We equip petrochemical plants for inspection rounds, which people still walk among tanks and pumps where gas may be present.
We need a flameproof wheeled inspection robot with a pan-tilt camera head, to fit into our monitoring systems.

1. Volume: 120 robots a year.
2. Hazard: gas group IIC and temperature class T4 to IEC 60079; no outer face may hold a charge.
3. Weather: IP66, outdoors, from -20 to +40 °C.
4. Size: at most 1,200 mm long, 800 mm wide and 1,150 mm high, wherever the cameras look.
5. Mass: at most 350 kg.
6. Driving: 1 m/s on level ground. It must climb a 30 degree ramp and hold there. It must turn round in a 1.4 m aisle.
7. Ground: all wheels stay down when two diagonal corners stand 60 mm above the others. Under the body, 90 mm stays free.
8. Power: 48 V supply, 3,000 W of drive power, 8 hours of rounds on a charge.
9. Dock: our docks charge without contact, at 54.6 V and 10 A. Their receiver is a pad of 140 x 200 x 16 mm. It must sit at the front, its centre about 280 mm above the floor, tipped 11 degrees down.
10. Viewing: all round, and from straight up to straight down, at 30 deg/s in pan and 40 deg/s in tilt, with 1 kg of ice on the front of a camera.
11. Sensing: read gauges and surface temperatures, detect gas, and pick up machine noise.
12. Trouble: a bystander can stop it even if its computer has failed. With a flat battery it can still be rolled away, towed or lifted by crane.
13. Maker: a welding and machining shop that assembles by hand. It can't make hardened press tools or injection moulds.

**Design reasoning**

**Loads that the rounds set**

1. **Working mass.** My specification sets a target of 275 kg. Adding up the pieces gives an estimate of about 310 kg, so I size everything for 315 kg.
   - 30 degree ramp, if two wheels do all the work: 315 x 9.81 x 0.5 x 0.195 m / 2 = 151 N m each.
   - Explosion: I take a static test at 15 bar, 1.5 times an expected peak of 10 bar. That peak has to be measured.

**A hull that holds an explosion**

2. **Stepped steel box.** The 23 kg battery sits in a well between the axles. Two raised bays hold most of the electronics, and the wheel drives fit under them. Sides and ends are 8 mm S355, the well floor 12 mm and the top 19 mm. The end wall, 167 mm high inside, sees about 0.5 x 1.5 MPa x (167/8)² = 327 MPa as a clamped plate, against a yield of 355. At 6 mm it would see 581 MPa. The well's sides, 232 x 244 mm, would see about 410 MPa along their edges if they were plain. An upright rib of 12 x 30 mm, welded outside each, halves their width and brings that down to 0.5 x 1.5 MPa x (116/8)² = 158 MPa. The rib itself sees about 290 MPa, reckoned with 100 mm of the wall and with its ends free to turn.

3. **Three mouths, not one.** A single lid of about 660 x 296 mm would be pushed up with 293 kN and leave no cross bars in the top. Three mouths leave two bars, which bulkheads tie to the floor. The largest lid then sees 126 kN inside its seal, or 7.0 kN on each of 18 M8 screws of class 12.9.

4. **Flame paths.** Each lid has 19 mm of spigot and 7.5 mm of flange inside its seal, 26.5 mm in all. Lids and hull are both steel, so heat doesn't open the gap. Machining scatter could exceed the 0.18 mm that I allow, so each lid is gauged in its own mouth and stays with it.

**Turning in an aisle, standing on rough ground**

5. **Skid turning.** To roll round on the spot, each wheel would have to steer by atan(250/291) = 41 degrees. A 390 x 120 mm tyre at that angle takes about 345 mm of width. The robot would grow past 900 mm, and the tyres would hit the hull, which is 61 mm away. Fixed wheels turn within 2 x √(562² + 178²) = 1,180 mm.

6. **Linked rockers.** A rigid chassis can't twist, so its tyres would have to make up 30 mm at every corner. Here each side has a 15 mm steel rocker carrying two wheels. Tie rods and a balance beam make the rockers swing opposite ways, and the body takes the mean pitch. Travel of ±8 degrees gives 500 x sin 8° = 70 mm between front and rear wheels. Rubber buffers end it. At full travel a drive still clears the edges of the hull's side by 18 mm or more.

**Torque at the wheels**

7. **Motors in the hubs.** Motors inside the hull would need four shaft exits with flame paths, and chains that follow the rockers. A hub drive needs only a cable through the hull's wall.
   - Motor and reducer: 2.4 N m x 70 x 0.9 = 151 N m, against 151, so any reserve comes out of the 240 N m peak.
   - Turning on the spot, load even, friction 0.8: 0.8 x 773 N x 250/384 x 0.195 = 79 N m, as each tyre's friction points at the robot's centre, 384 mm away. If two wheels carry all the weight, each needs about 157 N m: within the 240 N m peak, but just above the reducer's rated 150, so only for moments.
   - Brakes: 2 N m x 70 = 140 N m a wheel. On the ramp the two lower wheels carry about 90% of the weight. Their brakes hold 280 of the 301 N m, and the upper tyres must grip for the last 21.
   - Bearings: two 32008 taper rollers. With half the weight and its side scrub on one wheel, neither sees more than about 6.5 kN; each is rated at over 50.
   - Flame path: 25.4 mm along the shaft between chamfers, with a 0.13 mm gap.

**A head that stays where it looks**

8. **Two pods on one axis.** The zoom camera and the thermal camera sit on either side of a 160 mm stainless column. Ice on a pod's front, 108 mm from the tilt axis, asks for at least 1.1 N m.

9. **Self-locking worms.** A spur gear train would need a brake on each axis. A single-start worm with a lead angle of 2.9 degrees locks by itself. It gives 0.35 N m x 60 x 0.38 = 8 N m; the worms turn at 300 and 400 rpm. A slip ring carries power and two Ethernet links through the pan axis.

10. **Frost in the column's foot.** The aluminium sleeve shrinks more than the steel column. Its gap is drawn at 0.06 mm; tolerances add 0.04 and 40 degrees of cooling 0.037. That makes 0.137 mm, under the 0.15 mm limit.

**Skin, supply and stopping**

11. **Shell.** 3 mm ABS skins with dissipative paint are earthed through their seats and screws. The steel guard under the nose holds the receiver at the dock's angle.

12. **Supply.** A 48 V, 50 Ah battery recharges in about 5 hours at 10 A. Each thinner 48 V branch starts at its own fuse.

13. **Stop and rescue.** The tail button acts on a safety relay with two channels. Either channel stops the wheels without the computer. A 24 V pack in the rescue socket frees the brakes while a button is held. There is a tow lug, and four posts take M10 eye bolts. Two eyes at 45 degrees carry 340 kg.

**Making 120 a year**

- Hull, rockers, brackets: laser-cut and bent S355. Hull plates overlap by 6 mm for fillet welds; lid faces and mouths are milled after welding.
- Shafts, housings, column, pods: turned, with matching seats cut in one chucking where possible.
- Wheels: sand-cast A356, turned all over.
- Deck, cowls, nose: vacuum-formed and routed. Walls lean 4 degrees, so the cowls leave their forms.
- Bonnet: bent hot. Arch trims: moulded foam. Hatch and lamp parts: printed, so no mould is needed.
- Bought: motors, reducers, brakes, bearings, tyres, battery, drivers, computer, lidar, cameras, gas probes, microphones, glands and bushings.

**Assembly and service**

1. Weld, machine, pressure-test and paint the hull.
2. Fit bay trays, battery, control tray and lidar.
3. Fit rockers and the bench-built drives. Feed each cable's loose cores through a hull gland and fit the plug above the open bay. A slack loop outside follows the rocker.
4. Close the lids, then fit pedestal and shell.
5. Build the head, with a gauged shim under the tilt post to set the worm mesh. Bolt it on, then fit the wheels.

The hatch gives access to the isolator. With hatch and bonnet off, the front lid lifts out. The head stands on the battery's lid, so changing the battery is a workshop job; I accept that to keep the mass centre low.

**Check against the brief**

- Volume: the processes need no hard tools. Whether the shop has the hours for ten robots a month isn't shown and has to be worked out.
- IIC, T4, static charge, IP66: to be tested. Plain sums put the end walls at 327 MPa, the well's sides at about 158 MPa along their edges and the ribs on them at about 290, under the yield of 355. The pressure test has to show whether they stay elastic. If the measured peak tops 10.8 bar, the end walls need ribs or thicker plate.
- Temperature: gap in the column's foot met by calculation; the rest to be tested.
- Size: met. 1,070 mm over the stop button, 702 mm over the tyres, 1,036 mm with a hood swung up.
- Mass: met by estimate, about 310 kg; to be weighed.
- Speed: about 3,430 rpm on the tyre's full radius, above the motor's rated 3,000 but under its limit of 3,500. That holds only if the loaded tyre rolls on 191 mm or more, which has to be measured before release.
- Ramp: missed. Rolling drag and a start on the slope add about 20 N m to the 151 on each lower wheel, which takes part of the 240 N m peak and exceeds the roughly 150 that motor and reducer are each rated for. Either a sum shows that both bear a whole climb, or the drive needs a stronger motor and reducer. The brakes hold with little to spare. With the mass centre at an estimated 362 mm it tips at about 34 degrees, so starts and stops are ramped at 0.5 m/s². That doesn't help against a bump under the upper wheels, where 500 x sin 4° = 35 mm is enough to tip it, and much stronger brakes would throw it over if the power failed downhill. So a longer wheelbase and brakes with a real reserve have to be worked out together; turning on the spot will then take more torque and more room.
- Aisle: met for size with the 500 mm wheelbase, 1.18 m; the longer one has yet to be checked against the 1.4 m. Turning with the load on two wheels is to be tested. Above a friction of about 0.9, a turn on the spot may swing the rockers to their buffers. That limit is 384/415, half the wheels' diagonal over the pivot's height, so the longer wheelbase has to raise it.
- Uneven ground: met, 70 mm. Clearance: met, 105 mm; only the earthing strap trails.
- 48 V and 3,000 W: met, four motors of 750 W.
- Eight hours: to be tested; 2,400 Wh allows 300 W on average.
- Dock: met, pad centre at about 280 mm.
- Viewing: met for range and torque; speed under ice to be tested.
- Sensing: met by the equipment fitted; detection to be tested on site.
- Monitoring systems: a Wi-Fi, 4G and 5G router is fitted; the data interface is still open and has to be asked of the buyer.
- Stop, rescue, towing, lifting: provided; to be tested.

The model below still has the 500 mm wheelbase and the 2 N m brakes. I won't release it for building until both are changed, the drives are shown to bear the climb and the loaded tyre's rolling radius is measured.

design.py (build123d, millimetres) builds the pieces and their assembly, and ends with product, the parts list, where each made piece names the folder of its shop programs. Its other words: bodies: what moves as one, the first standing still; joins: how the copies of a body hold; joints: a tree, each at 0 in the pose drawn; stops: copies that meet at the end of a range; loops: pins that close a linkage; couples: gears, screws, belts and cables; rolls: how it runs on the floor; cables: drawn only; order: each copy with the way it comes from, and how far; show: about six seconds of the product at work; along: threaded on before the wire is fixed; yearly: how many are made in a year; spec: the ratings, loads, sizes and flows of such a product; drives: what moves each axis; tools: tool points with their payload; tolerances: datums, sizes and fits that matter, by piece. Part 1 of 5:

FILE: design.py
"""Flameproof four-wheel inspection robot with a pan-tilt camera head. The nose points to -x, the left flank to -y."""
import functools
import math
from itertools import accumulate

from build123d import *


# ---------------------------------------------------------------- axes
AXLE_X, AXLE_Z, PIVOT_Z, TILT_Z = 250, 195, 415, 862
ROCK = 8  # travel of a rocker each way
TILT_POSE = 18
HUB_POSE = (5, -5, 5, -5)

# ---------------------------------------------------------------- fits and standard parts
PRESS, TIGHT, SLIP, FLAME_GAP, BOND = 0.01, 0.02, 0.04, 0.1, 0.05  # on diameter; PRESS is k5 and M6, TIGHT m5 and N6
SEAL_PRESS, BEAD_PRESS = 0.2, 0.6  # of rubber on its seat
FLAME_PATH = 25  # IEC 60079-1, group IIC
FLAME_GRADE = 7  # ISO 286, about the drawn sizes of a round flame path, whose gap may be 0.15
HOUSING_GAP, PAN_SLEEVE_GAP = 0.03, 0.06  # flame paths between steel and aluminium, which open in a hot drive and in a frozen column
MOUTH_TOLERANCE, LID_TOLERANCE = 0.05, 0.03  # plus or minus on each wall; a lid is gauged in its mouth, where the gap may be 0.18
CORD, GROOVE_W, GROOVE_DEEP = 2, 2.8, 1.55  # O-ring and its groove, ISO 3601
PITCH = {3: 0.5, 4: 0.7, 5: 0.8, 6: 1, 8: 1.25, 10: 1.5, 12: 1.75}
CLEAR = {3: 3.4, 4: 4.5, 5: 5.5, 6: 6.6, 8: 9, 10: 11, 12: 13}
FINE = 1.5  # pitch of glands, lock nuts and threaded rings
GLAND_D, GLAND_THREAD, GLAND_H, GLAND_SEAT, TRUNK_D, BUSHING_THREAD = 20, 9, 26, 30, 10, 14  # cable entry M20 x 1.5
TAPER_BORE, TAPER_OD, TAPER_W = 40, 68, 19  # taper roller bearing 32008
TAPER_JOURNAL, TAPER_SEAT = TAPER_BORE + TIGHT, TAPER_OD - TIGHT
CAGE_ROOM = (60, 4)  # behind its outer ring, where the cage stands out: diameter and depth, DIN 5418
ROTOR_BEARING, WORM_BEARING, WORM_BEARING_FLANGE = (15, 32, 9), (10, 26, 8), (28, 2)  # 6002 and F6000
BEARING_SPRING, SPRING_GAP = (20.4, 31.7, 0.4, 1.1), 0.8  # disc spring of the floating rotor bearing: bore, outside, thickness, free height
PAN_BEARING, TOP_BEARING, TILT_BEARING = (45, 68, 12), (40, 62, 12), (30, 42, 7)  # 61909, 61908 and 61806
SLIDE = 0.015  # g5: the inner rings of these three slide on, so that nothing is pressed through their balls
HUB_SEAL, PAN_SEAL, TILT_SEAL = (50, 72, 8), (50, 72, 8), (35, 47, 7)  # DIN 3760
SEAL_SUNK = 0.5  # below the mouth of its bore
HUB_NUT, PAN_NUT = (40, 58, 9), (30, 45, 7)  # KM8 and KM6
HUB_KEY, ROTOR_KEY, BRAKE_KEY, WORM_KEY = (8, 7, 25, 4), (5, 5, 16, 3), (3, 3, 14, 1.8), (6, 6, 14, 3.5)  # DIN 6885: width, height, length, depth in the shaft
DOWEL_D, DOWEL_L, DOWEL_SLIP = 5, 16, 5.1  # ISO 2338 m6 in holes reamed H7; a piece that lifts off two of them has room for the scatter of their distance
EDGE_BREAK, FINE_BREAK = 0.5, 0.3  # of the edges that a hand meets: on large plates, and on thin sheet and the lips of turned grooves

UP = (Align.CENTER, Align.CENTER, Align.MIN)
DOWN = (Align.CENTER, Align.CENTER, Align.MAX)
FLIP = Rot(180, 0, 0)
BOTH_ENDS = [Rot(0, 0, 0), Rot(0, 0, 180)]


def polar(r, angle):
    return r * math.cos(math.radians(angle)), r * math.sin(math.radians(angle))


def circle_of(count, diameter, start=0):
    return [polar(diameter / 2, start + 360 * k / count) for k in range(count)]


def grid(xs, ys):
    return [(x, y) for x in xs for y in ys]


def mirrored(half):
    return [*half, *[(x, -y) for x, y in reversed(half)]]


RING_AT = 2 + GROOVE_W / 2  # from a spigot's shoulder to its O-ring
FLAME_SPIGOT = FLAME_PATH + 6  # the flame path runs unbroken between the lead-in chamfer and the O-ring's groove
CAP_SEAT, CAP_THREAD, CAP_RELIEF, LOCK_SCREW = 3, 13, 4, (3, 8)  # a screwed cover: O-ring, eight threads, and a set screw that locks it


def spigot(bore, long=FLAME_SPIGOT, gap=FLAME_GAP):
    """Steps of a sealed spigot from its tip to its shoulder."""
    d, groove = bore - gap, bore - FLAME_GAP - 2 * GROOVE_DEEP
    return [(d, long - RING_AT - GROOVE_W / 2), (groove, GROOVE_W), (d, RING_AT - GROOVE_W / 2)]


def screwed_plug(thread):
    """Steps of a screwed cover from its shoulder to its tip; the O-ring lies in the thread's relief."""
    return [(thread + 1 - FLAME_GAP - 2 * GROOVE_DEEP, CAP_SEAT), (thread, CAP_THREAD)]


def screwed_mouth(thread):
    """Steps of the bore that takes it, from the mouth inward."""
    return [(thread + 1, CAP_SEAT), (thread, CAP_THREAD), (thread + 1, CAP_RELIEF)]


def length(steps):
    return sum(step[1] for step in steps)


# ---------------------------------------------------------------- flameproof hull
HULL_X, HULL_Y, FLOOR_Z, TOP_Z = 354, 170, 326, 520
WELL_X, WELL_Z = 130, 111
SIDE_T, BELLY_T, WELL_T, RIB_T, WELD_LAND = 8, 8, 12, 6, 6
TOP_T, TOP_STOCK, TOP_FACE = 19, 1, (2 * (HULL_X + WELD_LAND), 2 * (HULL_Y + WELD_LAND))  # between its ears, the top is faced after welding
EAVES_Z, EARS_Z, BAY_Z = TOP_Z - TOP_T, TOP_Z + TOP_STOCK, FLOOR_Z + BELLY_T
BELLY_W = 2 * (HULL_Y - SIDE_T)
END_PATH = [(WELL_X - HULL_X, WELL_Z + WELL_T - FLOOR_Z - BELLY_T / 2), (WELL_X - HULL_X, 0), (0, 0), (0, EAVES_Z - FLOOR_Z - BELLY_T / 2)]
RIB, RIB_WINDOW = [(14, 0), (200, 0), (200, -14), (14, -205), (0, -205), (0, -14)], [(32, -32), (140, -32), (32, -144)]
SHELF_RIB = [(10, 0), (170, 0), (170, -12), (12, -85), (0, -85), (0, -10)]
SIDE_RIB = (12, 230, 30)  # from the well floor's underside up to the weld under the pivot boss
BULKHEAD_X, BULKHEAD_SILL, BULKHEAD_POST, BULKHEAD_R, SNIPE = 152, 22, 30, 45, 8
MOUTH_W, MOUTH_R, MAIN_L, SERVICE_L, BAY_X = 296, 25, 248, 150, 255  # a mouth over the battery well and one over each bay
LID_T, LID_SPIGOT, LID_LAP, LID_SCREW_OUT, LID_SCREW_PITCH = 10, 20, 27, 18, 62
LID_CORD, LID_GROOVE_W, LID_GROOVE_DEEP, LID_SEAL_OUT = 3, 4.2, 2.3, 9.6  # 19 of spigot and 7.5 of flange lie inside the seal: the flame path
LID_Z = TOP_Z + LID_T
LID_WALL, LID_RIB_AT, LID_RIB_W = 7, 71, 14
JACKING_HOLES = grid([0], (-MOUTH_W / 2 - LID_SCREW_OUT, MOUTH_W / 2 + LID_SCREW_OUT))  # two lid screws press a lid off square
HANDLE, HANDLE_FOOT, HANDLE_SCREWS, HANDLE_Y = (160, 22, 42), 6, [(-70, 0), (70, 0)], 132
LID_ENTRY, ISOLATOR_STEM, ISOLATOR_H, ISOLATOR_CONTACTS = (35, 0), 10, 54, (56, 56, 42)  # the isolator in the front lid, the antennas' bushing in the rear one
LIFTING_POINTS, LIFTING_EAR, LIFTING_HEX, LIFTING_HOLE = grid((-375, 375), (-120, 120)), 34, 27, 35  # for eye bolts DIN 580 M10
TOW_Z, TOW_LUG, TOW_EYE = 352, (90, 60, 12), 26
GLAND_PLUG, GLAND_BOSS = 26, (38, 4)
STRAP, BATTERY, MAT, MAT_PRESS = (294, 30, 6), (232, 250, 238), (200, 200, 6), 2  # the straps press the battery into its mat
RAIL_L, RAIL_W, RAIL_H, RAIL_Z = 2 * BULKHEAD_X - RIB_T, 35, 10, WELL_Z + WELL_T + MAT[2] - MAT_PRESS + BATTERY[2]
RAIL_Y, STRAPS_X, STRAP_SCREW_Y = (BELLY_W - RAIL_W) / 2, (-62, 62), 137
STRAP_SCREWS = grid(STRAPS_X, (-STRAP_SCREW_Y, STRAP_SCREW_Y))
BAY_TRAY, BAY_STUDS, TRAY_T = (146, 294), grid((-35, 35), (-139, 139)), 6  # the bay trays lie flat on the floors, which take their units' heat
DAMPERS, DAMPER, DAMPER_STUD = grid(STRAPS_X, (-110, 110)), (20, 15), 18
MAIN_TRAY = (210, 244)
MAIN_TRAY_Z = RAIL_Z + STRAP[2] + DAMPER[1]
DRIVE_CABLE_Y, DRIVE_CABLE_Z, DRIVER_X, DRIVER_Y = 63.5, 370, -10, 107  # a driver stands 51 from the end wall, where its motor's cable turns up
MOTOR_PLUG, MOTOR_PLUG_X, MOTOR_PLUG_SUNK = (16, 42, 24), -38, 8  # on top of the driver, under the bay's mouth
EAR, EAR_T = 12, 3  # mounting ears of the bought electrical units
DRIVER, CONVERTER, COMPUTER, RADIO = (100, 48, 85), (110, 62, 42), (120, 94, 55), (66, 60, 28)
SAFETY_RELAY, CONTACTOR, PRECHARGE, FUSE, FUSE_BLOCK = (90, 70, 24), (44, 44, 58), (50, 30, 30), (44, 24, 30), (22, 96, 40)
JUNCTION, JUNCTION_LID, JUNCTION_SCREWS, SPEAKER = (125, 80, 57), 10, [(-56.5, -26), (56.5, 26)], (60, 60, 45)
LEAD_D, LEAD_GLAND_D, LEAD_GLAND_H, LEAD_ENTRIES, TRUNK_ENTRY = 4, 12, 20, grid((-36, -12, 12, 36), (13, 35)), (-30, 24)  # along a junction box, and up it
CONVERTER_AT, COMPUTER_AT, RADIO_AT, FUSE_AT, FUSE_BLOCK_AT = (0, 49), (0, -33), (-26, -14), (-26, -64), (49, -33)  # in a bay
SAFETY_RELAY_AT, CONTACTOR_AT, PRECHARGE_AT = (-35, 58), (65, -60), (65, 62)  # on the damped tray
BOARD_AT, BOARD, BOARD_LIFT = (-38, -42), (120, 108, 1.6), 10
BOARD_HOLES = grid((-55, 0, 55), (-49, 49))
BOARD_PLUGS = {"supply": (44, 40), "relay": (26, 40), "head": (-16, 40), "computer": (-42, 40), "coil": (50, 10), "precharge": (50, -11),
               "channel A": (10, -18), "channel B": (27, 17), "rescue": (30, -18),
               "front": (-41, -40), "rear": (-18, -40), "front field": (10, -40), "rear field": (36, -40)}
CHAMBER_AT, CHAMBER_D, CHAMBER_BORE, CHAMBER_H = (-265, 25), 100, 72, 44  # from the rocker's axis; terminal rooms (Ex e) behind line bushings need no flame path
CHAMBER_FLAT, CHAMBER_GLAND_H, CHAMBER_GLANDS, CHAMBER_LID_T = 47, 22, (90, 135, 180), 6
CHAMBER_TURNS = (45, 22.5)  # left and right, as they are welded on
CHAMBER_SCREWS = circle_of(4, 86, 22.5)

# ---------------------------------------------------------------- rockers and cross link (a _Y is a distance from the middle plane)
DROP = PIVOT_Z - AXLE_Z
ARM_SLOPE = math.degrees(math.atan2(DROP, AXLE_X))
ROCKER_Y, ROCKER_T, ARM_W, ROCKER_EYE_R, ROCKER_END_R, LEVER = 210, 15, 84, 68, 90, 105
FLANGE_Y = ROCKER_Y + ROCKER_T
PIVOT_FLANGE_D, PIVOT_FLANGE_T, PIVOT_PILOT, BOSS_T, BOSS_PLUG, NOSE_D = 126, 10, 80, 14, 40, 88
PIVOT_SCREWS = circle_of(6, 108)
PIVOT_BEARINGS_Y, PIVOT_HUB_Y, PIVOT_CAP_THREAD, PIVOT_CAP_SEAT = (235, 261), 204, 72, 73  # the shoulders of the two outer rings
PIVOT_STUB = [(PIVOT_PILOT - 2 * SLIP, 4), (PIVOT_FLANGE_D, PIVOT_FLANGE_T), (HUB_SEAL[0], 22), (TAPER_JOURNAL, 61), (37.5, 3), (HUB_NUT[0], 11)]
PIVOT_HUB = [(NOSE_D - 3 * SLIP, FLANGE_Y - PIVOT_HUB_Y), (PIVOT_FLANGE_D, PIVOT_FLANGE_T), (84, 63)]
PIVOT_HUB_BORE = [(HUB_SEAL[1], 8.5), (TAPER_SEAT, 22.5), (62, 26), (TAPER_SEAT, 21), (PIVOT_CAP_SEAT, 4), (PIVOT_CAP_THREAD, 9), (PIVOT_CAP_SEAT, 3)]
BUFFER, BUFFER_Y, BUFFER_ALONG, LUG, LUG_T = (30, 10), 215, 150, (36, 59), 15
BALL_D, BALL_W, ROD_END_L, ROD_SPACER, ROD_HEX = 19, 14, 48, 5, 17
ROD_Y, ROD_Z, ROD_GAP = FLANGE_Y + ROD_SPACER + BALL_W / 2, PIVOT_Z + LEVER, 30
BEAM_X, BEAM_BUSH, BEAM_BUSH_L, BEAM_PLAY = 425, (20, 26, 32, 3), 20, 0.2  # bush: bore, outside, flange and its thickness
BEAM_Z, BUSH_SEAT = ROD_Z - BALL_W / 2 - ROD_SPACER - ROCKER_T, BEAM_BUSH[1] - 2 * TIGHT

# round covers
COVER_Y, COVER_T, COVER_BEND = 320, 2, 6
COVER_STUD = (6, 8)  # welded into a cover and screwed into its cap, it centres and earths the cover
COVER_PATH = [(0, 0), (100, 0), (121, 13), (122, 34)]  # middle of the sheet, from the face inward

# ---------------------------------------------------------------- hub drive modules
HOUSING_Y, BARREL_Y, HUB_SHAFT_Y, ROTOR_SHAFT_Y = FLANGE_Y - FLAME_SPIGOT, 22, 166, 30
BARREL_D, GEAR_BORE, BRAKE_BORE, HOUSING_FLANGE_T = 126, 100, 104, 10
HUB_BEARINGS_Y, ROTOR_BEARINGS_Y = (231, 266), (79, 130)
HUB_END_D, ROTOR_END_D, ENCODER_BORE = 30, 14, 10
HUB_KEY_Y, ROTOR_KEY_Y, BRAKE_KEY_Y = 180.5, 152, 64
WHEEL_PILOT, WHEEL_BOLTS, WHEEL_FACE_Y = 60, circle_of(4, 100), 312  # wheel face 4 x 100, M12
STATOR_D, STATOR_BORE, STACK, WINDING_H, MAGNET_BORE, STATOR_Y = 85, 63, 23, 5.5, 51, 98
REDUCER_D, REDUCER_L, SHIELD_Y, SHIELD_T, BRAKE_D, BRAKE_L, ENCODER_L, DRIVE_LID_T = 98, 50, 74, 10, 76, 32, 12, 6
DRIVE_SCREWS, BARREL_SCREWS, REDUCER_SCREWS = circle_of(6, 150, 30), circle_of(4, 113, 45), circle_of(4, 84)
SHIELD_SCREWS, BRAKE_SCREWS, ENCODER_SCREWS, DRIVE_LID_SCREWS = circle_of(3, 95, 60), circle_of(3, 66, 60), circle_of(2, 46, 90), circle_of(4, 115, 45)
BARREL_FLAT, GLAND_RISE, REDUCER_SINK, BRAKE_Y = 60, 30, 9, SHIELD_Y - BRAKE_L
GLAND_GATE = 32  # a drive is wired and closed on the bench; its gland and cable pass the rocker through this slot
HUB_SHAFT = [(HUB_END_D - SLIP, 35), (HUB_NUT[0], 11), (37.5, 3), (TAPER_JOURNAL, 70), (HUB_SEAL[0], 13), (124, 14), (WHEEL_PILOT - 2 * SLIP, 15)]
HOUSING = [*spigot(GEAR_BORE, gap=HOUSING_GAP), (172, HOUSING_FLANGE_T), (NOSE_D, 8, 84), (84, 52)]
HOUSING_BORE = [(TAPER_SEAT, 37), CAGE_ROOM, (TAPER_BORE + 0.15, FLAME_PATH + 2), CAGE_ROOM, (TAPER_SEAT, 20.5), (HUB_SEAL[1], 8.5)]
BARREL = [(BARREL_D - 1, 72), *[(110, 14), (BARREL_D - 1, 4)] * 6, (BARREL_D - 2 * SLIP, 23)]
BARREL_BORE = [(BRAKE_BORE, 62), (STATOR_D + BOND, 37), (82.6, 9), (ROTOR_BEARING[1] - PRESS, 9), (28, 3), (GEAR_BORE, 83)]
ROTOR_SHAFT = [(ENCODER_BORE - SLIP, 44), (ROTOR_BEARING[0] + PRESS, 14), (19, 5), (55, 3), (MAGNET_BORE - BOND, 27), (19, 7),
               (ROTOR_BEARING[0] + PRESS, 12), (ROTOR_END_D - SLIP, 20)]

# ---------------------------------------------------------------- wheels
TYRE_Y, TYRE_W, TREAD_BLOCKS = 291, 120, 28
BEAD_W, RIM_D, RIM_LIP = 94, 278, 6  # 10 inch rim
BEAD_D, BEAD_SEAT, BEAD_TAPER = 253.2, 12, 5  # bead seats of rim code 10, ISO 4249-3: diameter at the heel, width and angle
DRUM_D = round(BEAD_D - 2 * BEAD_SEAT * math.tan(math.radians(BEAD_TAPER)), 1)  # between the seats
RIM_Y, BEAD_RING_Y, DISC_T, VALVE_H = TYRE_Y - BEAD_W / 2 - RIM_LIP, 324, 15, 40
BEAD_PILOT, BEAD_SPIGOT, BEAD_RING_BORE = 236, 7, 196  # an O-ring on the pilot keeps the air in
BEAD_SKIRT = BEAD_SPIGOT - 0.3  # it ends short of the wheel's shoulder, so the bead ring bears only under its screws
STAR_D, STAR_T, STAR_POINTS, STAR_RING_R, STAR_VALLEY_R = 280, 3, 8, 132, 80
STAR_SLIT = [(24, 4), (62, 6.5), (124, 2)]  # radius and half width
STAR_Y = TYRE_Y + BEAD_W / 2 + RIM_LIP
BEAD_SCREW_TURN = 5
BEAD_SCREWS = circle_of(STAR_POINTS, 216, BEAD_SCREW_TURN)
CAP_D, CAP_STEM, CAP_T = 48, 30, 1.4
CAP_WASHER, CAP_GAP = (44, 2), 1.6  # a conductive rubber washer presses the star face onto the rim and earths it by the centre screw

# ---------------------------------------------------------------- head
COLUMN_D, COLUMN_Z, COLUMN_H, HEAD_TOP_Z, COLUMN_CAP_D = 160, 660, 337, 1010, 166
COLUMN_RINGS, RING_PITCH, RING_GROOVE, RINGS_BELOW = 4, 12, (2, 0.5), 24  # fine grooves under the cap: width and depth
COLUMN_FLANGE, COLUMN_SCREWS = (186, 10), circle_of(6, 173, 30)
NECK_H, NECK_PILOT, NECK_FLAME = 50, (156, 3), 35  # the flange's neck holds the flame path; the tube is butt-welded on above it and ground flush
TUBE_Z, TUBE_H = COLUMN_Z + NECK_H, COLUMN_H - NECK_H
FOOT_D, FOOT_Z, FOOT_H, FOOT_CIRCLE = 220, 633, 15, 202
FOOT_SCREWS = circle_of(4, FOOT_CIRCLE, 45)
POD_X, POD_D, POD_TUBE_D, POD_L = 168, 134, 129, 196
HOOD_GAP, HOOD_T, HOOD_WRAP, HOOD_BACK, HOOD_FRONT, HOOD_RAKE = 7, 1.5, 136, -110, 158, 55
# inside of the head
COLUMN_BORE, COLUMN_THREAD, POD_BORE, POD_THREAD = 154, 155, 122, 124  # the covers are screwed in: M155 x 1.5 and M124 x 1.5
PEDESTAL_D, PEDESTAL_BORE, FOOT_PLATE, SPINDLE_PILOT, SPINDLE_BORE = 218, 186, 18, 56, 16  # the pedestal is a terminal room (Ex e) between two line bushings
FOOT_DOWELS = [polar(FOOT_CIRCLE / 2, a) for a in (51, 219)]  # in both ends of the pedestal: the head goes back on one way only, with its pan zero kept
SPINDLE_Z, SPINDLE_SCREWS = 620, circle_of(6, 72)
SPINDLE = [(85, 10), *spigot(SPINDLE_PILOT, FOOT_PLATE)[::-1], (PAN_SEAL[0], 12), (PAN_BEARING[0] - SLIDE, 52), (TOP_BEARING[0] - SLIDE, 11.5), (35 - SLIP, 18),
           (27.5, 2.5), (PAN_NUT[0], 7)]  # the nut clamps wheel and upper inner ring to a shoulder
SLEEVE_LIP, SLEEVE_HUB_D, PAN_BEARINGS_Z, PAN_WASHER = 10, 70, (660, 712), (42, 2)
PLATE_Z, PLATE_T, PLATE_SCREWS = 703, 6, [(58, -12), (-48, 38), (0, -66)]
MODULE, WHEEL_TEETH, WORM_PITCH_D, BACKLASH, PRESSURE_ANGLE = 1, 60, 20, 0.1, 20
WORM_LEAD = math.pi * MODULE
HELIX = math.degrees(math.atan(MODULE / WORM_PITCH_D))
WHEEL_BORE, WHEEL_FACE, WHEEL_HUB_D, WHEEL_HUB_L, WORM_L = 35, 8, 44, 18, 22
WHEEL_PITCH_D, WHEEL_RIM_D = MODULE * WHEEL_TEETH, MODULE * (WHEEL_TEETH + 4)
HOB_R, THROAT_R = WORM_PITCH_D / 2 + 1.25 * MODULE, WORM_PITCH_D / 2 - MODULE  # the wheel's roots and tips, about the worm's axis
WORM_OFFSET = (WHEEL_PITCH_D + WORM_PITCH_D) / 2
CHEEK_IN, CHEEK_OUT, BRACKET_W, BRACKET_FOOT, BRACKET_BASE, BRACKET_LOW = 26, 34, 42, 24, 11, 19
WORM_BEARING_X = CHEEK_OUT + WORM_BEARING_FLANGE[1]
BELT_CENTRES, PULLEY_D, PULLEY_X, PULLEY_L, WORM_END_D = 40, 12.2, 39, 16, 8  # GT2, 20 teeth, belt 120 long
STEPPER_SCREWS, STEPPER_PILOT, STEPPER_SHAFT = grid((-15.5, 15.5), (-15.5, 15.5)), 22, 5  # NEMA 17 face
BRACKET_RELIEF, BRACKET_BORE, STEPPER_HOLE, WORM_SEAT = SLEEVE_HUB_D + 2, STEPPER_PILOT + 1, 4, WORM_BEARING[1] - PRESS
BRACKET_SCREWS, BRACKET_DOWEL = [(-13, 56), (13, 56)], (0, 56)  # the dowel lies on the line of centres and sets the mesh
HOME_SCREW, HOME_AT, TILT_WHEEL_TURN = (-30, 24), (-22.5, 12.5), -90  # the tilt passes its home switch when the cameras are level
HOME_MAGNET, PULLEY_SCREW, ZOOM_LENS, THERMAL_LENS = (3, 2), 4, 46, 38
WORM_START = -WORM_BEARING_X - 3
WORM_SHAFT = [(10, 1.9), (9.6, 1.1), (10 + PRESS, 8), (13, 17), (WORM_PITCH_D + 2 * MODULE, WORM_L), (13, 17), (10 + PRESS, 8), (9.6, 1.1), (10, 1.9),
              (WORM_END_D - SLIP, PULLEY_L)]
PAN_WHEEL_Z, TILT_WHEEL_X = PLATE_Z + PLATE_T + BRACKET_FOOT, -22
POST_X, POST_T, POST_W, POST_H = TILT_WHEEL_X - BRACKET_FOOT, 12, 36, 118
# The heights of tilt worm and tilt bores over the sleeve's lip are gauged on each head; the post's shim, 0.2 to 0.8 in steps of 0.05, then sets their centre distance.
POST_SHIM = 0.5
POST_Z = PLATE_Z + PLATE_T + POST_SHIM
POST_SCREWS = [(POST_X - POST_T / 2, y) for y in (-10, 10)]
SLIP_TOP_Z, SLIP_L, SLIP_FLANGE_T, SLIP_SCREWS = 785, 46, 4, circle_of(2, 34)
ARM_T, ARM_WIDTH, ARM_SCREW_DROP = 3, 24, 18.5
ARM_Z, ARM_PATH = SLIP_TOP_Z + ARM_T / 2, [(POST_X + ARM_T / 2, -26), (POST_X + ARM_T / 2, 0), (23, 0)]
HEAD_DRIVER, HEAD_DRIVER_AT = (56, 22, 62), (0, -48)
TILT_BOSS_X, TILT_BOSS_D, LINK_HALF, LINK_BORE, LINK_SCREW_X, STUB_X, STUB_KEY_X, STUB_PLUG = 54, 54, 53, 22, 43, 24, 34, 36
TILT_BEARING_X = TILT_BOSS_X + FLAME_PATH + 2
TILT_STUB = [(LINK_BORE - SLIP, LINK_HALF - STUB_X), (TILT_BEARING[0] - SLIDE, 35), (TILT_SEAL[0], 10.5), (48, 5), (STUB_PLUG - FLAME_GAP, 30.5)]
# Two pins in each boss cradle the link until the stubs enter it; its dogs meet them 6 degrees past each end of the tilt's range.
CRADLE_PINS, CRADLE_OUT, DOG_X, DOG_ANGLE = [polar(20.5, a) for a in (-40, 40)], 7.5, 49, 30
HOOD_STUDS, HOOD_STUDS_Z = (35, 145), (-70, 70)  # round the pod, 90 is its top
POD_CAP_T, BEZEL_T, WINDOW_T, WINDOW_LIP, PLUG_BORE, SPANNER_HOLE, CAP_SPANNER = 8, 10, 8, 4, 112, 3.2, (5, 4)
CAMERA_WINDOW, THERMAL_WINDOW, WINDOW_THREAD_OVER, WINDOW_LAP, GRILLE_SCREWS = 90, 62, 4, 6, circle_of(3, 84, 90)
# A camera hangs on the tongue of its keyed stub, so the weld doesn't aim it; the play of its front screw aligns the two lines of sight.
TONGUE_T, TONGUE_L, SLED_W, SLED_T, CAMERA, CAMERA_BACK = 14, 23, 40, 3, (50, 58, 84), -26
SLED_X, SLED_Z, SLED_SCREW_X, SLED_SCREWS_Y = -(CAMERA[0] + SLED_T) / 2, -(TONGUE_T + SLED_T) / 2, -39, (-11.5, 11.5)  # about the pod's axis, the stub at -x
SLED_PATH, CAMERA_SCREWS_Z, AIMING_HOLE = [(SLED_X, 56), (SLED_X, SLED_Z), (SLED_SCREW_X - 6, SLED_Z)], (10, 48), 4

# ---------------------------------------------------------------- shell
# Every plastic piece of it has a dissipative coat (IEC 60079-0: under 1 gigaohm), earthed through its seat and the steel sleeves or screws
SHELL, BLEND, REAR_BLEND, LEAN = 3, 28, 20, 4
WAIST_Y, WAIST_Z, NOSE_X, TAIL_X = 308, 440, -562, 488
DECK_Z, REAR_DECK_Z, BONNET_R = 632, 660, 2100
FLANK_R, NOSE_R, TAIL_R, FLANK_X, NOSE_Y = 380, 70, 45, -385, 178
FRONT_SHOULDERS = [((0, 299, 570), (100, 299, 570), (0, 248, DECK_Z)),  # facets, each through three points
                   ((-556, 0, 526), (-556, 100, 526), (-520, 0, 567)),
                   ((-110, 299, 570), (-330, 299, 542), (-110, 244, 625)),
                   ((-400, 288, 528), (-545, 181, 524), (-400, 212, 586))]
REAR_SHOULDER = ((0, 298, 580), (100, 298, 580), (0, 254, REAR_DECK_Z))
CHIN = [((-562, 0, 432), (-562, 100, 432), (-540, 0, 380))]
HUMP = ((160, DECK_Z + 1), (222, REAR_DECK_Z))
FRONT_SILL_Z, BROW_Z = 445, 503
FRONT_HEM = [(-600, 460), (-440, BROW_Z), (-405, BROW_Z), (-345, 484), (-291, 420), (0, 420)]
REAR_HEM, REAR_SILL_Z = [(0, 440), (295, 440), (363, 423), (476, 350), (520, 350)], 378
NOSE_HEM, NOSE_TOP_Z = [(-600, 382), (-485, 382), (-425, 404), (-385, 432), (-300, 432)], 513
BONNET_OPENING = [(-516, 122), (-410, 186), (-290, 210), (-92, 212), (-52, 280), (20, 280)]
REAR_OPENING = [(-40, 330), (28, 330), (28, 262), (58, 205), (152, 205)]
DECK_EDGE = [(-534, 130), (-418, 204), (-296, 230), (-296, 330), (250, 330)]
DECK_HEM_Z, ARCH_R, ARCH_TRIM_R, ARCH_CUT_R, ROUTED_R = 440, 146, 188, 206, 12
SHELL_SCREWS_X, SHELL_SCREW_Z, MOUNT_Z, MOUNT_T, MOUNT_W = (-225, 225, 345), 526, 495, 6, 30
DECK_NOTCH = (157, 370)  # from this x back and so wide, the deck leaves the rear lid free
SLEEVE_D, SLEEVE_BORE, SLEEVE_HOLE, SLEEVE_FLANGE = 8, 6.2, 13, (20, 1)  # steel sleeves take the screws' preload; the shells float 2.5 each way on them
LAMP = [(-556, 490), (-556, 464), (-420, 462), (-390, 486)]
LAMP_STRIP, LAMP_INNER_Y = [(-535, 482), (-535, 472), (-425, 470), (-425, 480)], 176
LAMP_LEAD, LAMP_LEAD_Y, LEAD_HOLE = (-440, 475), 256, 6
TAIL_LAMP_AT, TAIL_LAMP, TAIL_BEZEL = (380, 26), (76, 20, 9), (118, 40, 6)  # at x, and so far up the shoulder
HATCH_X, HATCH, HATCH_Z, HATCH_SCREWS = -295, (136, 170), 633, [(0, -LID_RIB_AT), (0, LID_RIB_AT)]
HATCH_FRAME = (12, 8)  # width, and height over the bonnet
BONNET_END_X, BONNET_SEAM, BONNET_SCREWS = -127, 1.5, mirrored([(-440, 140), (-150, 188)])  # the bonnet comes off alone
SERVICE_OPENING_X, SERVICE_OPENING = -272, (250, 360, 50)  # in the deck under it: the front lid lifts out through here
BONNET_NUT = [(20, 1.2), (8, 4.8)]  # bonded under the deck
LIDAR_X, LIDAR_D, LIDAR_H, LIDAR_FOOT, LIDAR_SCREWS = -445, 125, 165, 8, circle_of(4, 144, 45)
LIDAR_RIBS, LIDAR_FLUTE, LIDAR_FLUTE_Z = 20, (4, 9), 66  # cooling ribs round its body: depth and width of the flutes between them, and where these start
PANEL_X, PANEL, PANEL_T, PANEL_OPENING = 352, (208, 464), 5, (184, 420)
PANEL_SCREWS = grid((-85, 85), (-222, 222))
POST_Y, GAS_X, SOUND_X, ANTENNAS_X, POST_THREAD, POST_STEM = 188, 290, 340, (390, 430), 16, 14
GAS_PROBE, MICROPHONE = [(28, 10), (38, 52), (34, 3), (38, 30)], [(26, 22), (26, 4, 20)]
ANTENNA_BASE, ANTENNA_WHIP = [(30, 10), (24, 80)], [(20, 105, 16), (16, 5, 9)]
STOP_Z, STOP_D, STOP_L, RANGER_D, RANGER_L, RANGER_Y, RANGER_Z = 565, 22, 40, 18, 36, 118, 462
RESCUE_Y, RELEASE_Y = 80, -80  # a 24 V pack in the socket lifts the brakes of a dead robot while the button is held
TAIL_HOLES_Y = (0, RESCUE_Y, RELEASE_Y)
STOP_PLATE = (120, 240, 2)  # spreads a blow on the stop button over the tail
SHELF_Z, SHELF_W, NOSE_SCREWS_Y = EAVES_Z, 160, (-55, 55)
GUARD_Z, GUARD_T, GUARD_W, GUARD_PATH = 398, 3, 320, [(0, 0), (-165, 0), (-120, -233), (-75, -233)]
GUARD_SLOPE = math.degrees(math.atan2(GUARD_PATH[2][0] - GUARD_PATH[1][0], -GUARD_PATH[2][1]))
CHEEK_Y, CHEEK_HOLE, GROMMET_D = 150, (-108, -110), 20
RECEIVER, RECEIVER_SCREWS = (140, 200, 16), grid((-58, 58), (-88, 88))
DROP_SENSORS, FRONT_JUNCTION_AT, SPEAKER_AT = [(-92, -60), (-92, 60)], (-81, -113), (-90, 122)
DROP_LEAD_HOLES = grid([-93], (-22, 22))
REAR_JUNCTION = Pos(-17, 0) * Rot(0, 0, 90) * FLIP  # under the sensor panel
LIFTING_TOPS_Z = (599, REAR_DECK_Z + PANEL_T)  # the lifting posts end flush with the bonnet and the sensor panel
EARTH_Y, EARTH_Z, EARTH_STRAP = 145, 366, (25, 3, 90)  # width, thickness, and the length that trails on the floor


def side_y(z, level=0):
    return WAIST_Y - (z - WAIST_Z) * math.tan(math.radians(LEAN)) + level / math.cos(math.radians(LEAN))


def nose_x(z, level=0):
    return NOSE_X + WAIST_Y - side_y(z, level)


def tail_x(z, level=0):
    return TAIL_X - WAIST_Y + side_y(z, level)


TAB_LEVEL = -2 * SHELL - MOUNT_T / 2
MOUNT_PATH = [(0, 0), *[(side_y(MOUNT_Z + z, TAB_LEVEL) - HULL_Y, z) for z in (0, 46)]]
SHELF_PATH = [(0, 0), *[(nose_x(SHELF_Z - MOUNT_T / 2 + z, TAB_LEVEL) + HULL_X, z) for z in (0, -52)]]


# ================================================================ places: +z of each points out of the face that it lies on
def on(points, z=0):
    return [Pos(x, y, z) for x, y in points]


def under(points, z=0):
    return [Pos(x, y, z) * FLIP for x, y in points]


def around(angles, r, z):
    return [Rot(0, 0, a) * Pos(r, 0, z) * Rot(0, 90, 0) for a in angles]


def nest(*levels):
    """Every place of each list within every place of the list before it."""
    places = [Location()]
    for level in levels:
        places = [a * b for a in places for b in (level if isinstance(level, list) else [level])]
    return places


def ears(size, at=(0, 0)):
    return [(at[0] + s * (size[0] + EAR) / 2, at[1]) for s in (-1, 1)]


def on_flanks(xs, z, level):
    return [Pos(x, s * side_y(z), z) * Rot(0, 0, 90 + 90 * s) * Rot(90 - LEAN, 0, 0) * Pos(Z=level) for x in xs for s in (-1, 1)]


def on_nose(ys, z, level):
    return [Pos(nose_x(z), y, z) * Rot(0, LEAN - 90, 0) * Pos(Z=level) for y in ys]


def on_tail(ys, z, level):
    return [Pos(tail_x(z), y, z) * Rot(0, 90 - LEAN, 0) * Pos(Z=level) for y in ys]


def on_bonnet(points, level):
    return [Pos(0, y, DECK_Z - BONNET_R) * Rot(0, math.degrees(math.asin(x / BONNET_R)), 0) * Pos(Z=BONNET_R + level) for x, y in points]


CENTRE = [(0, 0)]
ALONG_X = Rot(0, 90, 0)
(_, CREASE_Y, CREASE_Z), _, (_, REAR_DECK_Y, _) = REAR_SHOULDER
SHOULDER_SLOPE = math.degrees(math.atan2(REAR_DECK_Z - CREASE_Z, CREASE_Y - REAR_DECK_Y))
TAIL_LAMPS = nest(Pos(X=TAIL_LAMP_AT[0]), BOTH_ENDS, Pos(0, -CREASE_Y, CREASE_Z) * Rot(SHOULDER_SLOPE, 0, 0) * Pos(Y=TAIL_LAMP_AT[1]))
GUARD_FACE = Pos((GUARD_PATH[1][0] + GUARD_PATH[2][0]) / 2, 0, GUARD_PATH[2][1] / 2) * Rot(0, -90 - GUARD_SLOPE, 0) * Pos(Z=GUARD_T / 2)


# ================================================================ sketches and features that many pieces share
def half_section(outside, bore=None, edge=0.5, lip_edge=0):
    """Half section of a turned piece from z = 0 up. A step is (diameter, length), or (diameter, length, end diameter) for a cone.
    Outer corners get a lead-in chamfer, but for the lips of grooves; on the outside these are broken by lip_edge."""
    def line(steps, out, at_lip):
        corners = []
        for k, (step, z) in enumerate(zip(steps, accumulate([0] + [s[1] for s in steps]))):
            lips = [0 <= k + 2 * w < len(steps) and out * steps[k + w][0] < out * step[0] <= out * steps[k + 2 * w][0] + 1 for w in (-1, 1)]
            low, high = (at_lip if lip else edge for lip in lips)
            corners += [(Vector(step[0] / 2, z), low), (Vector(step[2 if len(step) > 2 else 0] / 2, z + step[1]), high)]
        return corners

    corners = line(outside, 1, lip_edge) + line(bore or [(0, length(outside))], -1, 0)[::-1]
    corners = [c for c, before in zip(corners, corners[-1:] + corners) if (c[0] - before[0]).length > 1e-6]
    points = []
    for k, (p, most) in enumerate(corners):
        a, b = p - corners[k - 1][0], corners[(k + 1) % len(corners)][0] - p
        size = min(most, round(0.6 * min(a.length, b.length), 1))
        if p.X > 0 and size > 0.2 and a.normalized().cross(b.normalized()).Z > 0.9999:
            points += [p - a.normalized() * size, p + b.normalized() * size]
        else:
            points.append(p)
    return Plane.XZ * Face(Wire.make_polygon(points))


def bent_section(path, t, radius=None):
    """Section of a sheet whose middle follows the path; the inside radius is 1.5 thicknesses unless given."""
    with BuildSketch(Plane.XZ, mode=Mode.PRIVATE) as sheet:
        with BuildLine():
            middle = FilletPolyline(*path, radius=(radius or 1.5 * t) + t / 2, mode=Mode.PRIVATE).wire()
            for e in middle.edges():
                for s in (-t / 2, t / 2):
                    points = [e @ u + (e % u).cross(Vector(0, 0, s)) for u in (0, 0.5, 1)]
                    Line(points[::2]) if e.geom_type == GeomType.LINE else ThreePointArc(points)
            for u in (0, 1):
                Line([middle @ u + (middle % u).cross(Vector(0, 0, s)) for s in (-t / 2, t / 2)])
        make_face()
    return sheet.sketch


def outline(points, radius=0, plane=Plane.XY):
    face = Face(Wire.make_polygon(points))
    face = face if face.normal_at().Z > 0 else Face(Wire.make_polygon(points[::-1]))
    return plane * (face.fillet_2d(radius, face.vertices()) if radius else face)


def rim_edges(plate):
    """The outline of a flat piece, on both faces."""
    faces = plate.faces().sort_by(Axis.Z)
    return [edge for face in (faces[0], faces[-1]) for edge in face.outer_wire().edges()]


def drill(places, d, depth):
    with Locations(*places):
        Cylinder(d / 2, depth, align=DOWN, mode=Mode.SUBTRACT)


def tap(places, d, depth):
    """Blind tapped holes: the thread, and the core hole two pitches deeper with the drill's point."""
    r, floor = (d - PITCH[d]) / 2, -depth - 2 * PITCH[d]
    hole = Solid.revolve(outline([(0, 0), (d / 2, 0), (d / 2, -depth), (r, -depth), (r, floor), (0, floor - r * math.tan(math.radians(20)))], plane=Plane.XZ), 360, Axis.Z)
    with Locations(*places):
        add(hole, mode=Mode.SUBTRACT)


def countersink(places, d, depth):
    """Clearance holes for ISO 10642 heads."""
    drill(places, CLEAR[d], depth)
    with Locations(*nest(places, Pos(Z=0.5))):
        Cone(d / 2, 1.12 * d + 0.5, 0.62 * d + 0.5, align=DOWN, mode=Mode.SUBTRACT)


def key_seat(key, shaft, z):
    return around([0], shaft / 2 - key[3], z)[0]


def key_slot(key, shaft, z, turns=Location()):
    with Locations(*nest(turns, key_seat(key, shaft, z))):
        add(make_key(key), mode=Mode.SUBTRACT)


def keyway_top(key, bore):
    return bore / 2 + key[1] - key[3] + 0.3


def keyway(key, bore, z, long, turns=Location()):
    with Locations(*nest(turns, Pos(Z=z))):
        Box(keyway_top(key, bore), key[0], long, align=(Align.MIN, Align.CENTER, Align.MIN), mode=Mode.SUBTRACT)


def lid_screws(mouth):
    def row(side):
        count = round(side / LID_SCREW_PITCH)
        return [side * ((k + 0.5) / count - 0.5) for k in range(count)]

    x, y = mouth / 2 + LID_SCREW_OUT, MOUTH_W / 2 + LID_SCREW_OUT
    return grid(row(mouth), (-y, y)) + grid((-x, x), row(MOUTH_W))


# ================================================================ skin
def facets(table, level):
    """The planes of facets on both sides, facing out and moved out by level."""
    for points in table:
        for s in (1, -1):
            a, b, c = (Vector(x, s * y, z) for x, y, z in points)
            n = (b - a).cross(c - a).normalized()
            n = n if n.dot(a - Vector(0, 0, WAIST_Z)) > 0 else -n
            if s > 0 or abs(n.Y) > 1e-6:
                yield Plane(a + n * level, z_dir=n)


def creases(part):
    """The edges at which two faces meet at an angle."""
    owners = {}
    for face in part.faces():
        for edge in face.edges():
            owners.setdefault(edge, []).append(face)
    return [e for e, (f, g) in owners.items() if f.normal_at(e @ 0.5).get_angle(g.normal_at(e @ 0.5)) > 1]


SIDE_WALL = ((0, WAIST_Y, WAIST_Z), (100, WAIST_Y, WAIST_Z), (0, side_y(DECK_Z), DECK_Z))
FLANK_WALL = ((FLANK_X, WAIST_Y, WAIST_Z), (NOSE_X, NOSE_Y, WAIST_Z), (FLANK_X + 10, side_y(DECK_Z), DECK_Z))
NOSE_WALL = ((NOSE_X, 0, WAIST_Z), (NOSE_X, 100, WAIST_Z), (nose_x(DECK_Z), 0, DECK_Z))
TAIL_WALL = ((TAIL_X, 0, WAIST_Z), (TAIL_X, 100, WAIST_Z), (tail_x(DECK_Z), 0, DECK_Z))
SKIN_Z, SKIN_END_X, FAR = 340, 300, 720  # the skin runs on past the trimmed edges


@functools.cache
def front_walls(level):
    """Sides, tapering flanks and nose, before the top is shaped. Level 0 is the outside of the cowl."""
    with BuildPart(mode=Mode.PRIVATE) as walls:
        extrude(outline([(-FAR, SKIN_Z), (SKIN_END_X, SKIN_Z), (SKIN_END_X, DECK_Z + level), (-FAR, DECK_Z + level)], plane=Plane.XZ), FAR / 2, both=True)
        for plane in facets([SIDE_WALL, FLANK_WALL, NOSE_WALL], level):
            split(bisect_by=plane, keep=Keep.BOTTOM)
        for x, r in ((FLANK_X, FLANK_R), (NOSE_X, NOSE_R)):
            fillet([e for e in walls.edges() if abs(e.center().X - x) < 15 and abs((e % 0.5).Z) > 0.9], r + level)
    return walls.part


@functools.cache
def front_skin(level):
    with BuildPart(mode=Mode.PRIVATE) as skin:
        add(front_walls(level))
        with BuildSketch(Plane.XZ):  # the bonnet falls to the nose in one arc
            with BuildLine():
                bonnet = CenterArc((0, DECK_Z - BONNET_R), BONNET_R + level, 90, 18)
                Polyline(bonnet @ 1, (-FAR, FAR), (0, FAR), bonnet @ 0)
            make_face()
        extrude(amount=FAR / 2, both=True, mode=Mode.SUBTRACT)
        for plane in facets(FRONT_SHOULDERS, level):
            split(bisect_by=plane, keep=Keep.BOTTOM)
        fillet([e for e in creases(skin.part) if e.center().Z > SKIN_Z + 1 and e.center().X < SKIN_END_X - 1], BLEND + level)
    return skin.part


@functools.cache
def nose_skin(level):
    with BuildPart(mode=Mode.PRIVATE) as skin:
        add(front_walls(level))
        for plane in facets(CHIN, level):
            split(bisect_by=plane, keep=Keep.BOTTOM)
        fillet([e for e in creases(skin.part) if SKIN_Z + 1 < e.center().Z < WAIST_Z], BLEND + level)
    return skin.part


@functools.cache
def rear_skin(level):
    with BuildPart(mode=Mode.PRIVATE) as skin:
        with BuildSketch(Plane.XZ) as side:
            Polygon((-20, SKIN_Z), (FAR, SKIN_Z), (FAR, REAR_DECK_Z), *HUMP[::-1], (-20, HUMP[0][1]), align=None)
            fillet([v for v in side.vertices() if 0 < v.X < TAIL_X], 60)
            if level:
                offset(amount=level, kind=Kind.INTERSECTION)
        extrude(amount=FAR / 2, both=True)
        for plane in facets([SIDE_WALL, TAIL_WALL], level):
            split(bisect_by=plane, keep=Keep.BOTTOM)
        fillet([e for e in skin.edges() if e.center().X > HULL_X and abs((e % 0.5).Z) > 0.9], TAIL_R + level)
        for plane in facets([REAR_SHOULDER], level):
            split(bisect_by=plane, keep=Keep.BOTTOM)
        fillet([e for e in creases(skin.part) if e.center().Z > WAIST_Z and e.center().X > 0], REAR_BLEND + level)
    return skin.part


def above(hem, top=FAR):
    return outline([*hem, (hem[-1][0], top), (hem[0][0], top)], ROUTED_R / 2, Plane.XZ)


def below(hem):
    return above(hem, SKIN_Z - 20)


def arch(radius):
    return Face(Wire.make_circle(radius, Plane((0, 0, PIVOT_Z), (0, 0, -1), (0, -1, 0))))


def trim_flanks(*faces):
    for face in faces:
        add(Solid.extrude(face.moved(Pos(Y=-FAR / 2)), (0, FAR, 0)), mode=Mode.SUBTRACT)


# ================================================================ shell
def make_front_cowl():
    with BuildPart() as cowl:
        add(front_skin(0))
        extrude(above([(-FAR, BROW_Z), (FRONT_HEM[2][0], BROW_Z), (FRONT_HEM[2][0], FRONT_SILL_Z), (0, FRONT_SILL_Z)]), FAR / 2, both=True, mode=Mode.INTERSECT)
        add(front_skin(-SHELL), mode=Mode.SUBTRACT)
        extrude(outline(mirrored(BONNET_OPENING), 2 * ROUTED_R, Plane.XY.offset(EAVES_Z)), FAR, mode=Mode.SUBTRACT)
        trim_flanks(below(FRONT_HEM), arch(ARCH_CUT_R))
        drill(on_flanks(SHELL_SCREWS_X[:1], SHELL_SCREW_Z, 1), SLEEVE_HOLE, 2 * SHELL)
    return cowl.part


def make_deck():
    """Carries the bonnet and the front cowl; its aprons show in the arches."""
    with BuildPart() as deck:
        add(front_skin(-SHELL))
        extrude(outline(mirrored(DECK_EDGE), ROUTED_R, Plane.XY.offset(DECK_HEM_Z)), FAR, mode=Mode.INTERSECT)
        add(front_skin(-2 * SHELL), mode=Mode.SUBTRACT)
        trim_flanks(arch(ARCH_R))
        extrude(deck_openings(), FAR, mode=Mode.SUBTRACT)
        drill(on_bonnet(BONNET_SCREWS, 0), CLEAR[5], 3 * SHELL)
        drill(on_flanks(SHELL_SCREWS_X[:2], SHELL_SCREW_Z, 0), SLEEVE_HOLE, 3 * SHELL)
    return deck.part

def deck_openings():
    with BuildSketch(mode=Mode.PRIVATE) as openings:
        Circle(PEDESTAL_D / 2 + 2)
        with Locations((LIDAR_X, 0)):
            Circle(LIDAR_D / 2 + 2)
        with Locations((SERVICE_OPENING_X, 0)):
            RectangleRounded(*SERVICE_OPENING)
        with Locations((DECK_NOTCH[0], 0)):
            RectangleRounded(SKIN_END_X - 30 - DECK_NOTCH[0], DECK_NOTCH[1], ROUTED_R, align=(Align.MIN, Align.CENTER))
    return openings.sketch


def bonnet_plan():
    with BuildSketch(mode=Mode.PRIVATE) as plan:
        add(outline(mirrored(BONNET_OPENING), 2 * ROUTED_R))
        offset(amount=-BONNET_SEAM)
        split(bisect_by=Plane.YZ.offset(BONNET_END_X), keep=Keep.BOTTOM)
        fillet(plan.vertices().group_by(Axis.X)[-1], ROUTED_R / 2)
        with Locations((LIDAR_X, 0)):
            Circle(LIDAR_D / 2 + 3, mode=Mode.SUBTRACT)
        with Locations(*LIFTING_POINTS[:2]):
            Circle(LIFTING_HOLE / 2, mode=Mode.SUBTRACT)
        with Locations((HATCH_X, 0)):
            RectangleRounded(HATCH[0] - 14, HATCH[1] - 14, 24, mode=Mode.SUBTRACT)
    return plan.face()


def make_bonnet():
    """Lies on the deck, flush with the front cowl, and covers the front lid."""
    seat = Face.extrude(Edge.make_circle(BONNET_R - SHELL, Plane((0, FAR / 2, DECK_Z - BONNET_R), (1, 0, 0), (0, -1, 0)), 90, 108), (0, -FAR, 0))
    with BuildPart() as bonnet:
        thicken(seat.intersect(Solid.extrude(bonnet_plan(), (0, 0, FAR))).faces(), SHELL, normal_override=(0, 0, 1))
        drill(on_bonnet(BONNET_SCREWS, 1), CLEAR[5], 2 * SHELL)
    return bonnet.part


def make_nose():
    with BuildPart() as nose:
        add(nose_skin(-SHELL))
        extrude(above(NOSE_HEM, NOSE_TOP_Z), FAR / 2, both=True, mode=Mode.INTERSECT)
        add(nose_skin(-2 * SHELL), mode=Mode.SUBTRACT)
        drill(on_nose(NOSE_SCREWS_Y, RANGER_Z, 0), SLEEVE_HOLE, 3 * SHELL)
        drill(on_nose((-RANGER_Y, RANGER_Y), RANGER_Z, 0), RANGER_D + 0.5, 3 * SHELL)
        drill([Pos(LAMP_LEAD[0], -FAR / 2, LAMP_LEAD[1]) * Rot(90, 0, 0)], LEAD_HOLE, FAR)
    return nose.part


def make_rear_cowl():
    with BuildPart() as cowl:
        add(rear_skin(0))
        split(bisect_by=Plane.XY.offset(REAR_SILL_Z))
        add(rear_skin(-SHELL), mode=Mode.SUBTRACT)
        extrude(outline(mirrored(REAR_OPENING), ROUTED_R), FAR, mode=Mode.SUBTRACT)
        trim_flanks(below(REAR_HEM), arch(ARCH_CUT_R))
        with BuildSketch():
            with Locations((PANEL_X, 0)):
                RectangleRounded(*PANEL_OPENING, ROUTED_R)
        extrude(amount=FAR, mode=Mode.SUBTRACT)
        drill(nest(Pos(X=PANEL_X), on(PANEL_SCREWS, REAR_DECK_Z)), CLEAR[5], SHELL)
        drill(on_flanks(SHELL_SCREWS_X[1:], SHELL_SCREW_Z, 1), SLEEVE_HOLE, 2 * SHELL)
        drill(nest(TAIL_LAMPS, Pos(Z=1)), LEAD_HOLE, 2 * SHELL)
        drill(on_tail((-RANGER_Y, RANGER_Y), RANGER_Z, 1), RANGER_D + 0.5, 2 * SHELL)
        drill(on_tail(TAIL_HOLES_Y, STOP_Z, 1), STOP_D + 0.5, 2 * SHELL)  # IEC 60947-5-1 cut-out
    return cowl.part


def arch_seat():
    """The deck's cross section drawn along x, about the rocker's axis."""
    return Solid.extrude(front_skin(-SHELL).faces().sort_by(Axis.X)[-1].moved(Pos(Z=-PIVOT_Z)), (-FAR, 0, 0))


def make_arch_trim():
    """The flared lip over a round cover, about the rocker's axis; its back follows the deck's apron and shoulder."""
    with BuildPart() as trim:
        with BuildSketch() as lip:
            Polygon((ARCH_R, -WAIST_Y - 6), (ARCH_R + 22, -WAIST_Y - 6), (ARCH_TRIM_R, -WAIST_Y + 5), (ARCH_TRIM_R + 6, -250), (ARCH_R - 2, -250), align=None)
            fillet(lip.vertices().group_by(Axis.Y)[0], 5)
        revolve(lip.sketch.moved(Pos(Y=-WAIST_Y) * Rot(-LEAN, 0, 0) * Pos(Y=WAIST_Y - 6)), Axis((0, -WAIST_Y, 0), (0, *polar(1, -LEAN))))
        split(bisect_by=Plane.XY.offset(DECK_HEM_Z - PIVOT_Z))
        add(arch_seat(), mode=Mode.SUBTRACT)
    return trim.part


def lamp_layer(points, outer):
    """What stands on the left corner of the nose within the points, out to that level."""
    with BuildPart(mode=Mode.PRIVATE) as layer:
        extrude(outline(points, 2, Plane.XZ.offset(LAMP_INNER_Y)), WAIST_Y)
        add(front_walls(outer), mode=Mode.INTERSECT)
        add(front_walls(-SHELL), mode=Mode.SUBTRACT)
    return layer.part


@functools.cache
def make_left_light_strip():
    return lamp_layer(LAMP_STRIP, 0)


def make_right_light_strip():
    with BuildPart() as strip:
        mirror(make_left_light_strip(), Plane.XZ)
    return strip.part


@functools.cache
def make_left_lamp_lens():
    with BuildPart() as lens:
        add(lamp_layer(LAMP, 2.5))
        add(make_left_light_strip(), mode=Mode.SUBTRACT)
    return lens.part


def make_right_lamp_lens():
    with BuildPart() as lens:
        mirror(make_left_lamp_lens(), Plane.XZ)
    return lens.part


def make_tail_lamp_bezel():
    with BuildPart() as bezel:
        with BuildSketch():
            RectangleRounded(*TAIL_BEZEL[:2], 12)
        extrude(amount=TAIL_BEZEL[2])
        chamfer(bezel.edges().group_by(Axis.Z)[-1], 4)
        with BuildSketch():
            RectangleRounded(TAIL_LAMP[0] + 1, TAIL_LAMP[1] + 1, 5)
        extrude(amount=TAIL_BEZEL[2], mode=Mode.SUBTRACT)
    return bezel.part


def make_hatch():
    """Covers the battery isolator; its frame lies on the bonnet."""
    def trim_to_bonnet(over, mode):
        add(Solid.make_cylinder(BONNET_R + over, FAR, Plane((-HATCH_X, FAR / 2, DECK_Z - BONNET_R - HATCH_Z), z_dir=(0, -1, 0), x_dir=(1, 0, 0))), mode=mode)

    wide, high = HATCH_FRAME
    with BuildPart() as hatch:
        for wall, mode in ((0, Mode.ADD), (SHELL, Mode.SUBTRACT)):
            with BuildPart(mode=mode) as body:
                with BuildSketch():
                    RectangleRounded(HATCH[0] + 2 * (wide - wall), HATCH[1] + 2 * (wide - wall), 30 + wide - wall)
                extrude(amount=-50)
                trim_to_bonnet(high - wall, Mode.INTERSECT)
                with BuildSketch(Plane.XY.offset(-wall)):
                    RectangleRounded(HATCH[0] - 2 * wall, HATCH[1] - 2 * wall, 30 - wall)
                extrude(amount=wall - 50)
                fillet(body.edges().group_by(Axis.Z)[-1], 7 - wall)
        trim_to_bonnet(0.8, Mode.SUBTRACT)
        drill(on(HATCH_SCREWS), CLEAR[5], SHELL)
    return hatch.part


def make_sensor_panel():
    with BuildPart() as panel:
        with BuildSketch():
            RectangleRounded(*PANEL, 18)
        extrude(amount=PANEL_T)
        drill(under(PANEL_SCREWS), CLEAR[5], PANEL_T)
        drill(under(grid([x - PANEL_X for x in (GAS_X, SOUND_X, *ANTENNAS_X)], (-POST_Y, POST_Y))), POST_THREAD, PANEL_T)  # M16 x 1.5
        drill(nest(Pos(X=-PANEL_X), under(LIFTING_POINTS[2:])), LIFTING_HOLE, PANEL_T)
        drill(nest(REAR_JUNCTION, on(JUNCTION_SCREWS)), 4, PANEL_T)
        chamfer([e for e in panel.edges().group_by(Axis.Z)[-1] if not e.is_closed or e.radius > POST_THREAD], EDGE_BREAK)
    return panel.part


def make_stop_plate():
    with BuildPart() as plate:
        with BuildSketch():
            RectangleRounded(*STOP_PLATE[:2], 30)
        extrude(amount=STOP_PLATE[2])
        drill(under(grid([0], TAIL_HOLES_Y)), STOP_D + 0.5, STOP_PLATE[2])
    return plate.part


def make_shell_mount():
    with BuildPart() as mount:
        extrude(bent_section(MOUNT_PATH, MOUNT_T), MOUNT_W / 2, both=True)
        drill([Pos(side_y(SHELL_SCREW_Z) - HULL_Y, 0, SHELL_SCREW_Z - MOUNT_Z) * Rot(0, 90 - LEAN, 0)], 6, 4 * MOUNT_T)
    return mount.part


def make_lidar_shelf():
    with BuildPart() as shelf:
        extrude(bent_section(SHELF_PATH, MOUNT_T), SHELF_W / 2, both=True)
        drill(nest(Pos(LIDAR_X + HULL_X, 0), on(LIDAR_SCREWS, MOUNT_T / 2)), 6, MOUNT_T)
        drill(nest(Pos(HULL_X, 0, MOUNT_T / 2 - SHELF_Z), on_nose(NOSE_SCREWS_Y, RANGER_Z, 0)), 6, 4 * MOUNT_T)
    return shelf.part


GUARD_SCREWS = nest(GUARD_FACE, on(RECEIVER_SCREWS)) + nest(Pos(*FRONT_JUNCTION_AT), on(JUNCTION_SCREWS, GUARD_T / 2)) + on(ears(SPEAKER, SPEAKER_AT), GUARD_T / 2)


def make_guard():
    """Skid plate under the nose; it carries the charging receiver."""
    with BuildPart() as guard:
        extrude(bent_section(GUARD_PATH, GUARD_T), GUARD_W / 2, both=True)
        chamfer([e for e in creases(guard.part) if e.center().X < -1], EDGE_BREAK)  # its rear edge lies in a seam
        drill(GUARD_SCREWS, CLEAR[4], GUARD_T)
        drill([GUARD_FACE, *on(DROP_LEAD_HOLES, GUARD_T / 2)], GROMMET_D, GUARD_T)
        drill(on(DROP_SENSORS, GUARD_PATH[-1][1] + GUARD_T / 2), RANGER_D + 0.5, GUARD_T)
    return guard.part


def make_guard_cheek():
    top, foot = -GUARD_T / 2, GUARD_PATH[2][1] + GUARD_T / 2
    slope = lambda z: GUARD_PATH[1][0] - z * math.tan(math.radians(GUARD_SLOPE)) + GUARD_T / 2 / math.cos(math.radians(GUARD_SLOPE))
    with BuildPart() as cheek:
        extrude(outline([(0, top), (slope(top) + 10, top), (slope(top - 10), top - 10), (slope(foot + 10), foot + 10), (slope(foot) + 10, foot),
                         (GUARD_PATH[3][0], foot), (0, -56)]), GUARD_T)
        drill(under([CHEEK_HOLE]), GROMMET_D, GUARD_T)
    return cheek.part


def make_side_cover():
    with BuildPart() as cover:
        revolve(bent_section(COVER_PATH, COVER_T, COVER_BEND), Axis.Z)
    return cover.part
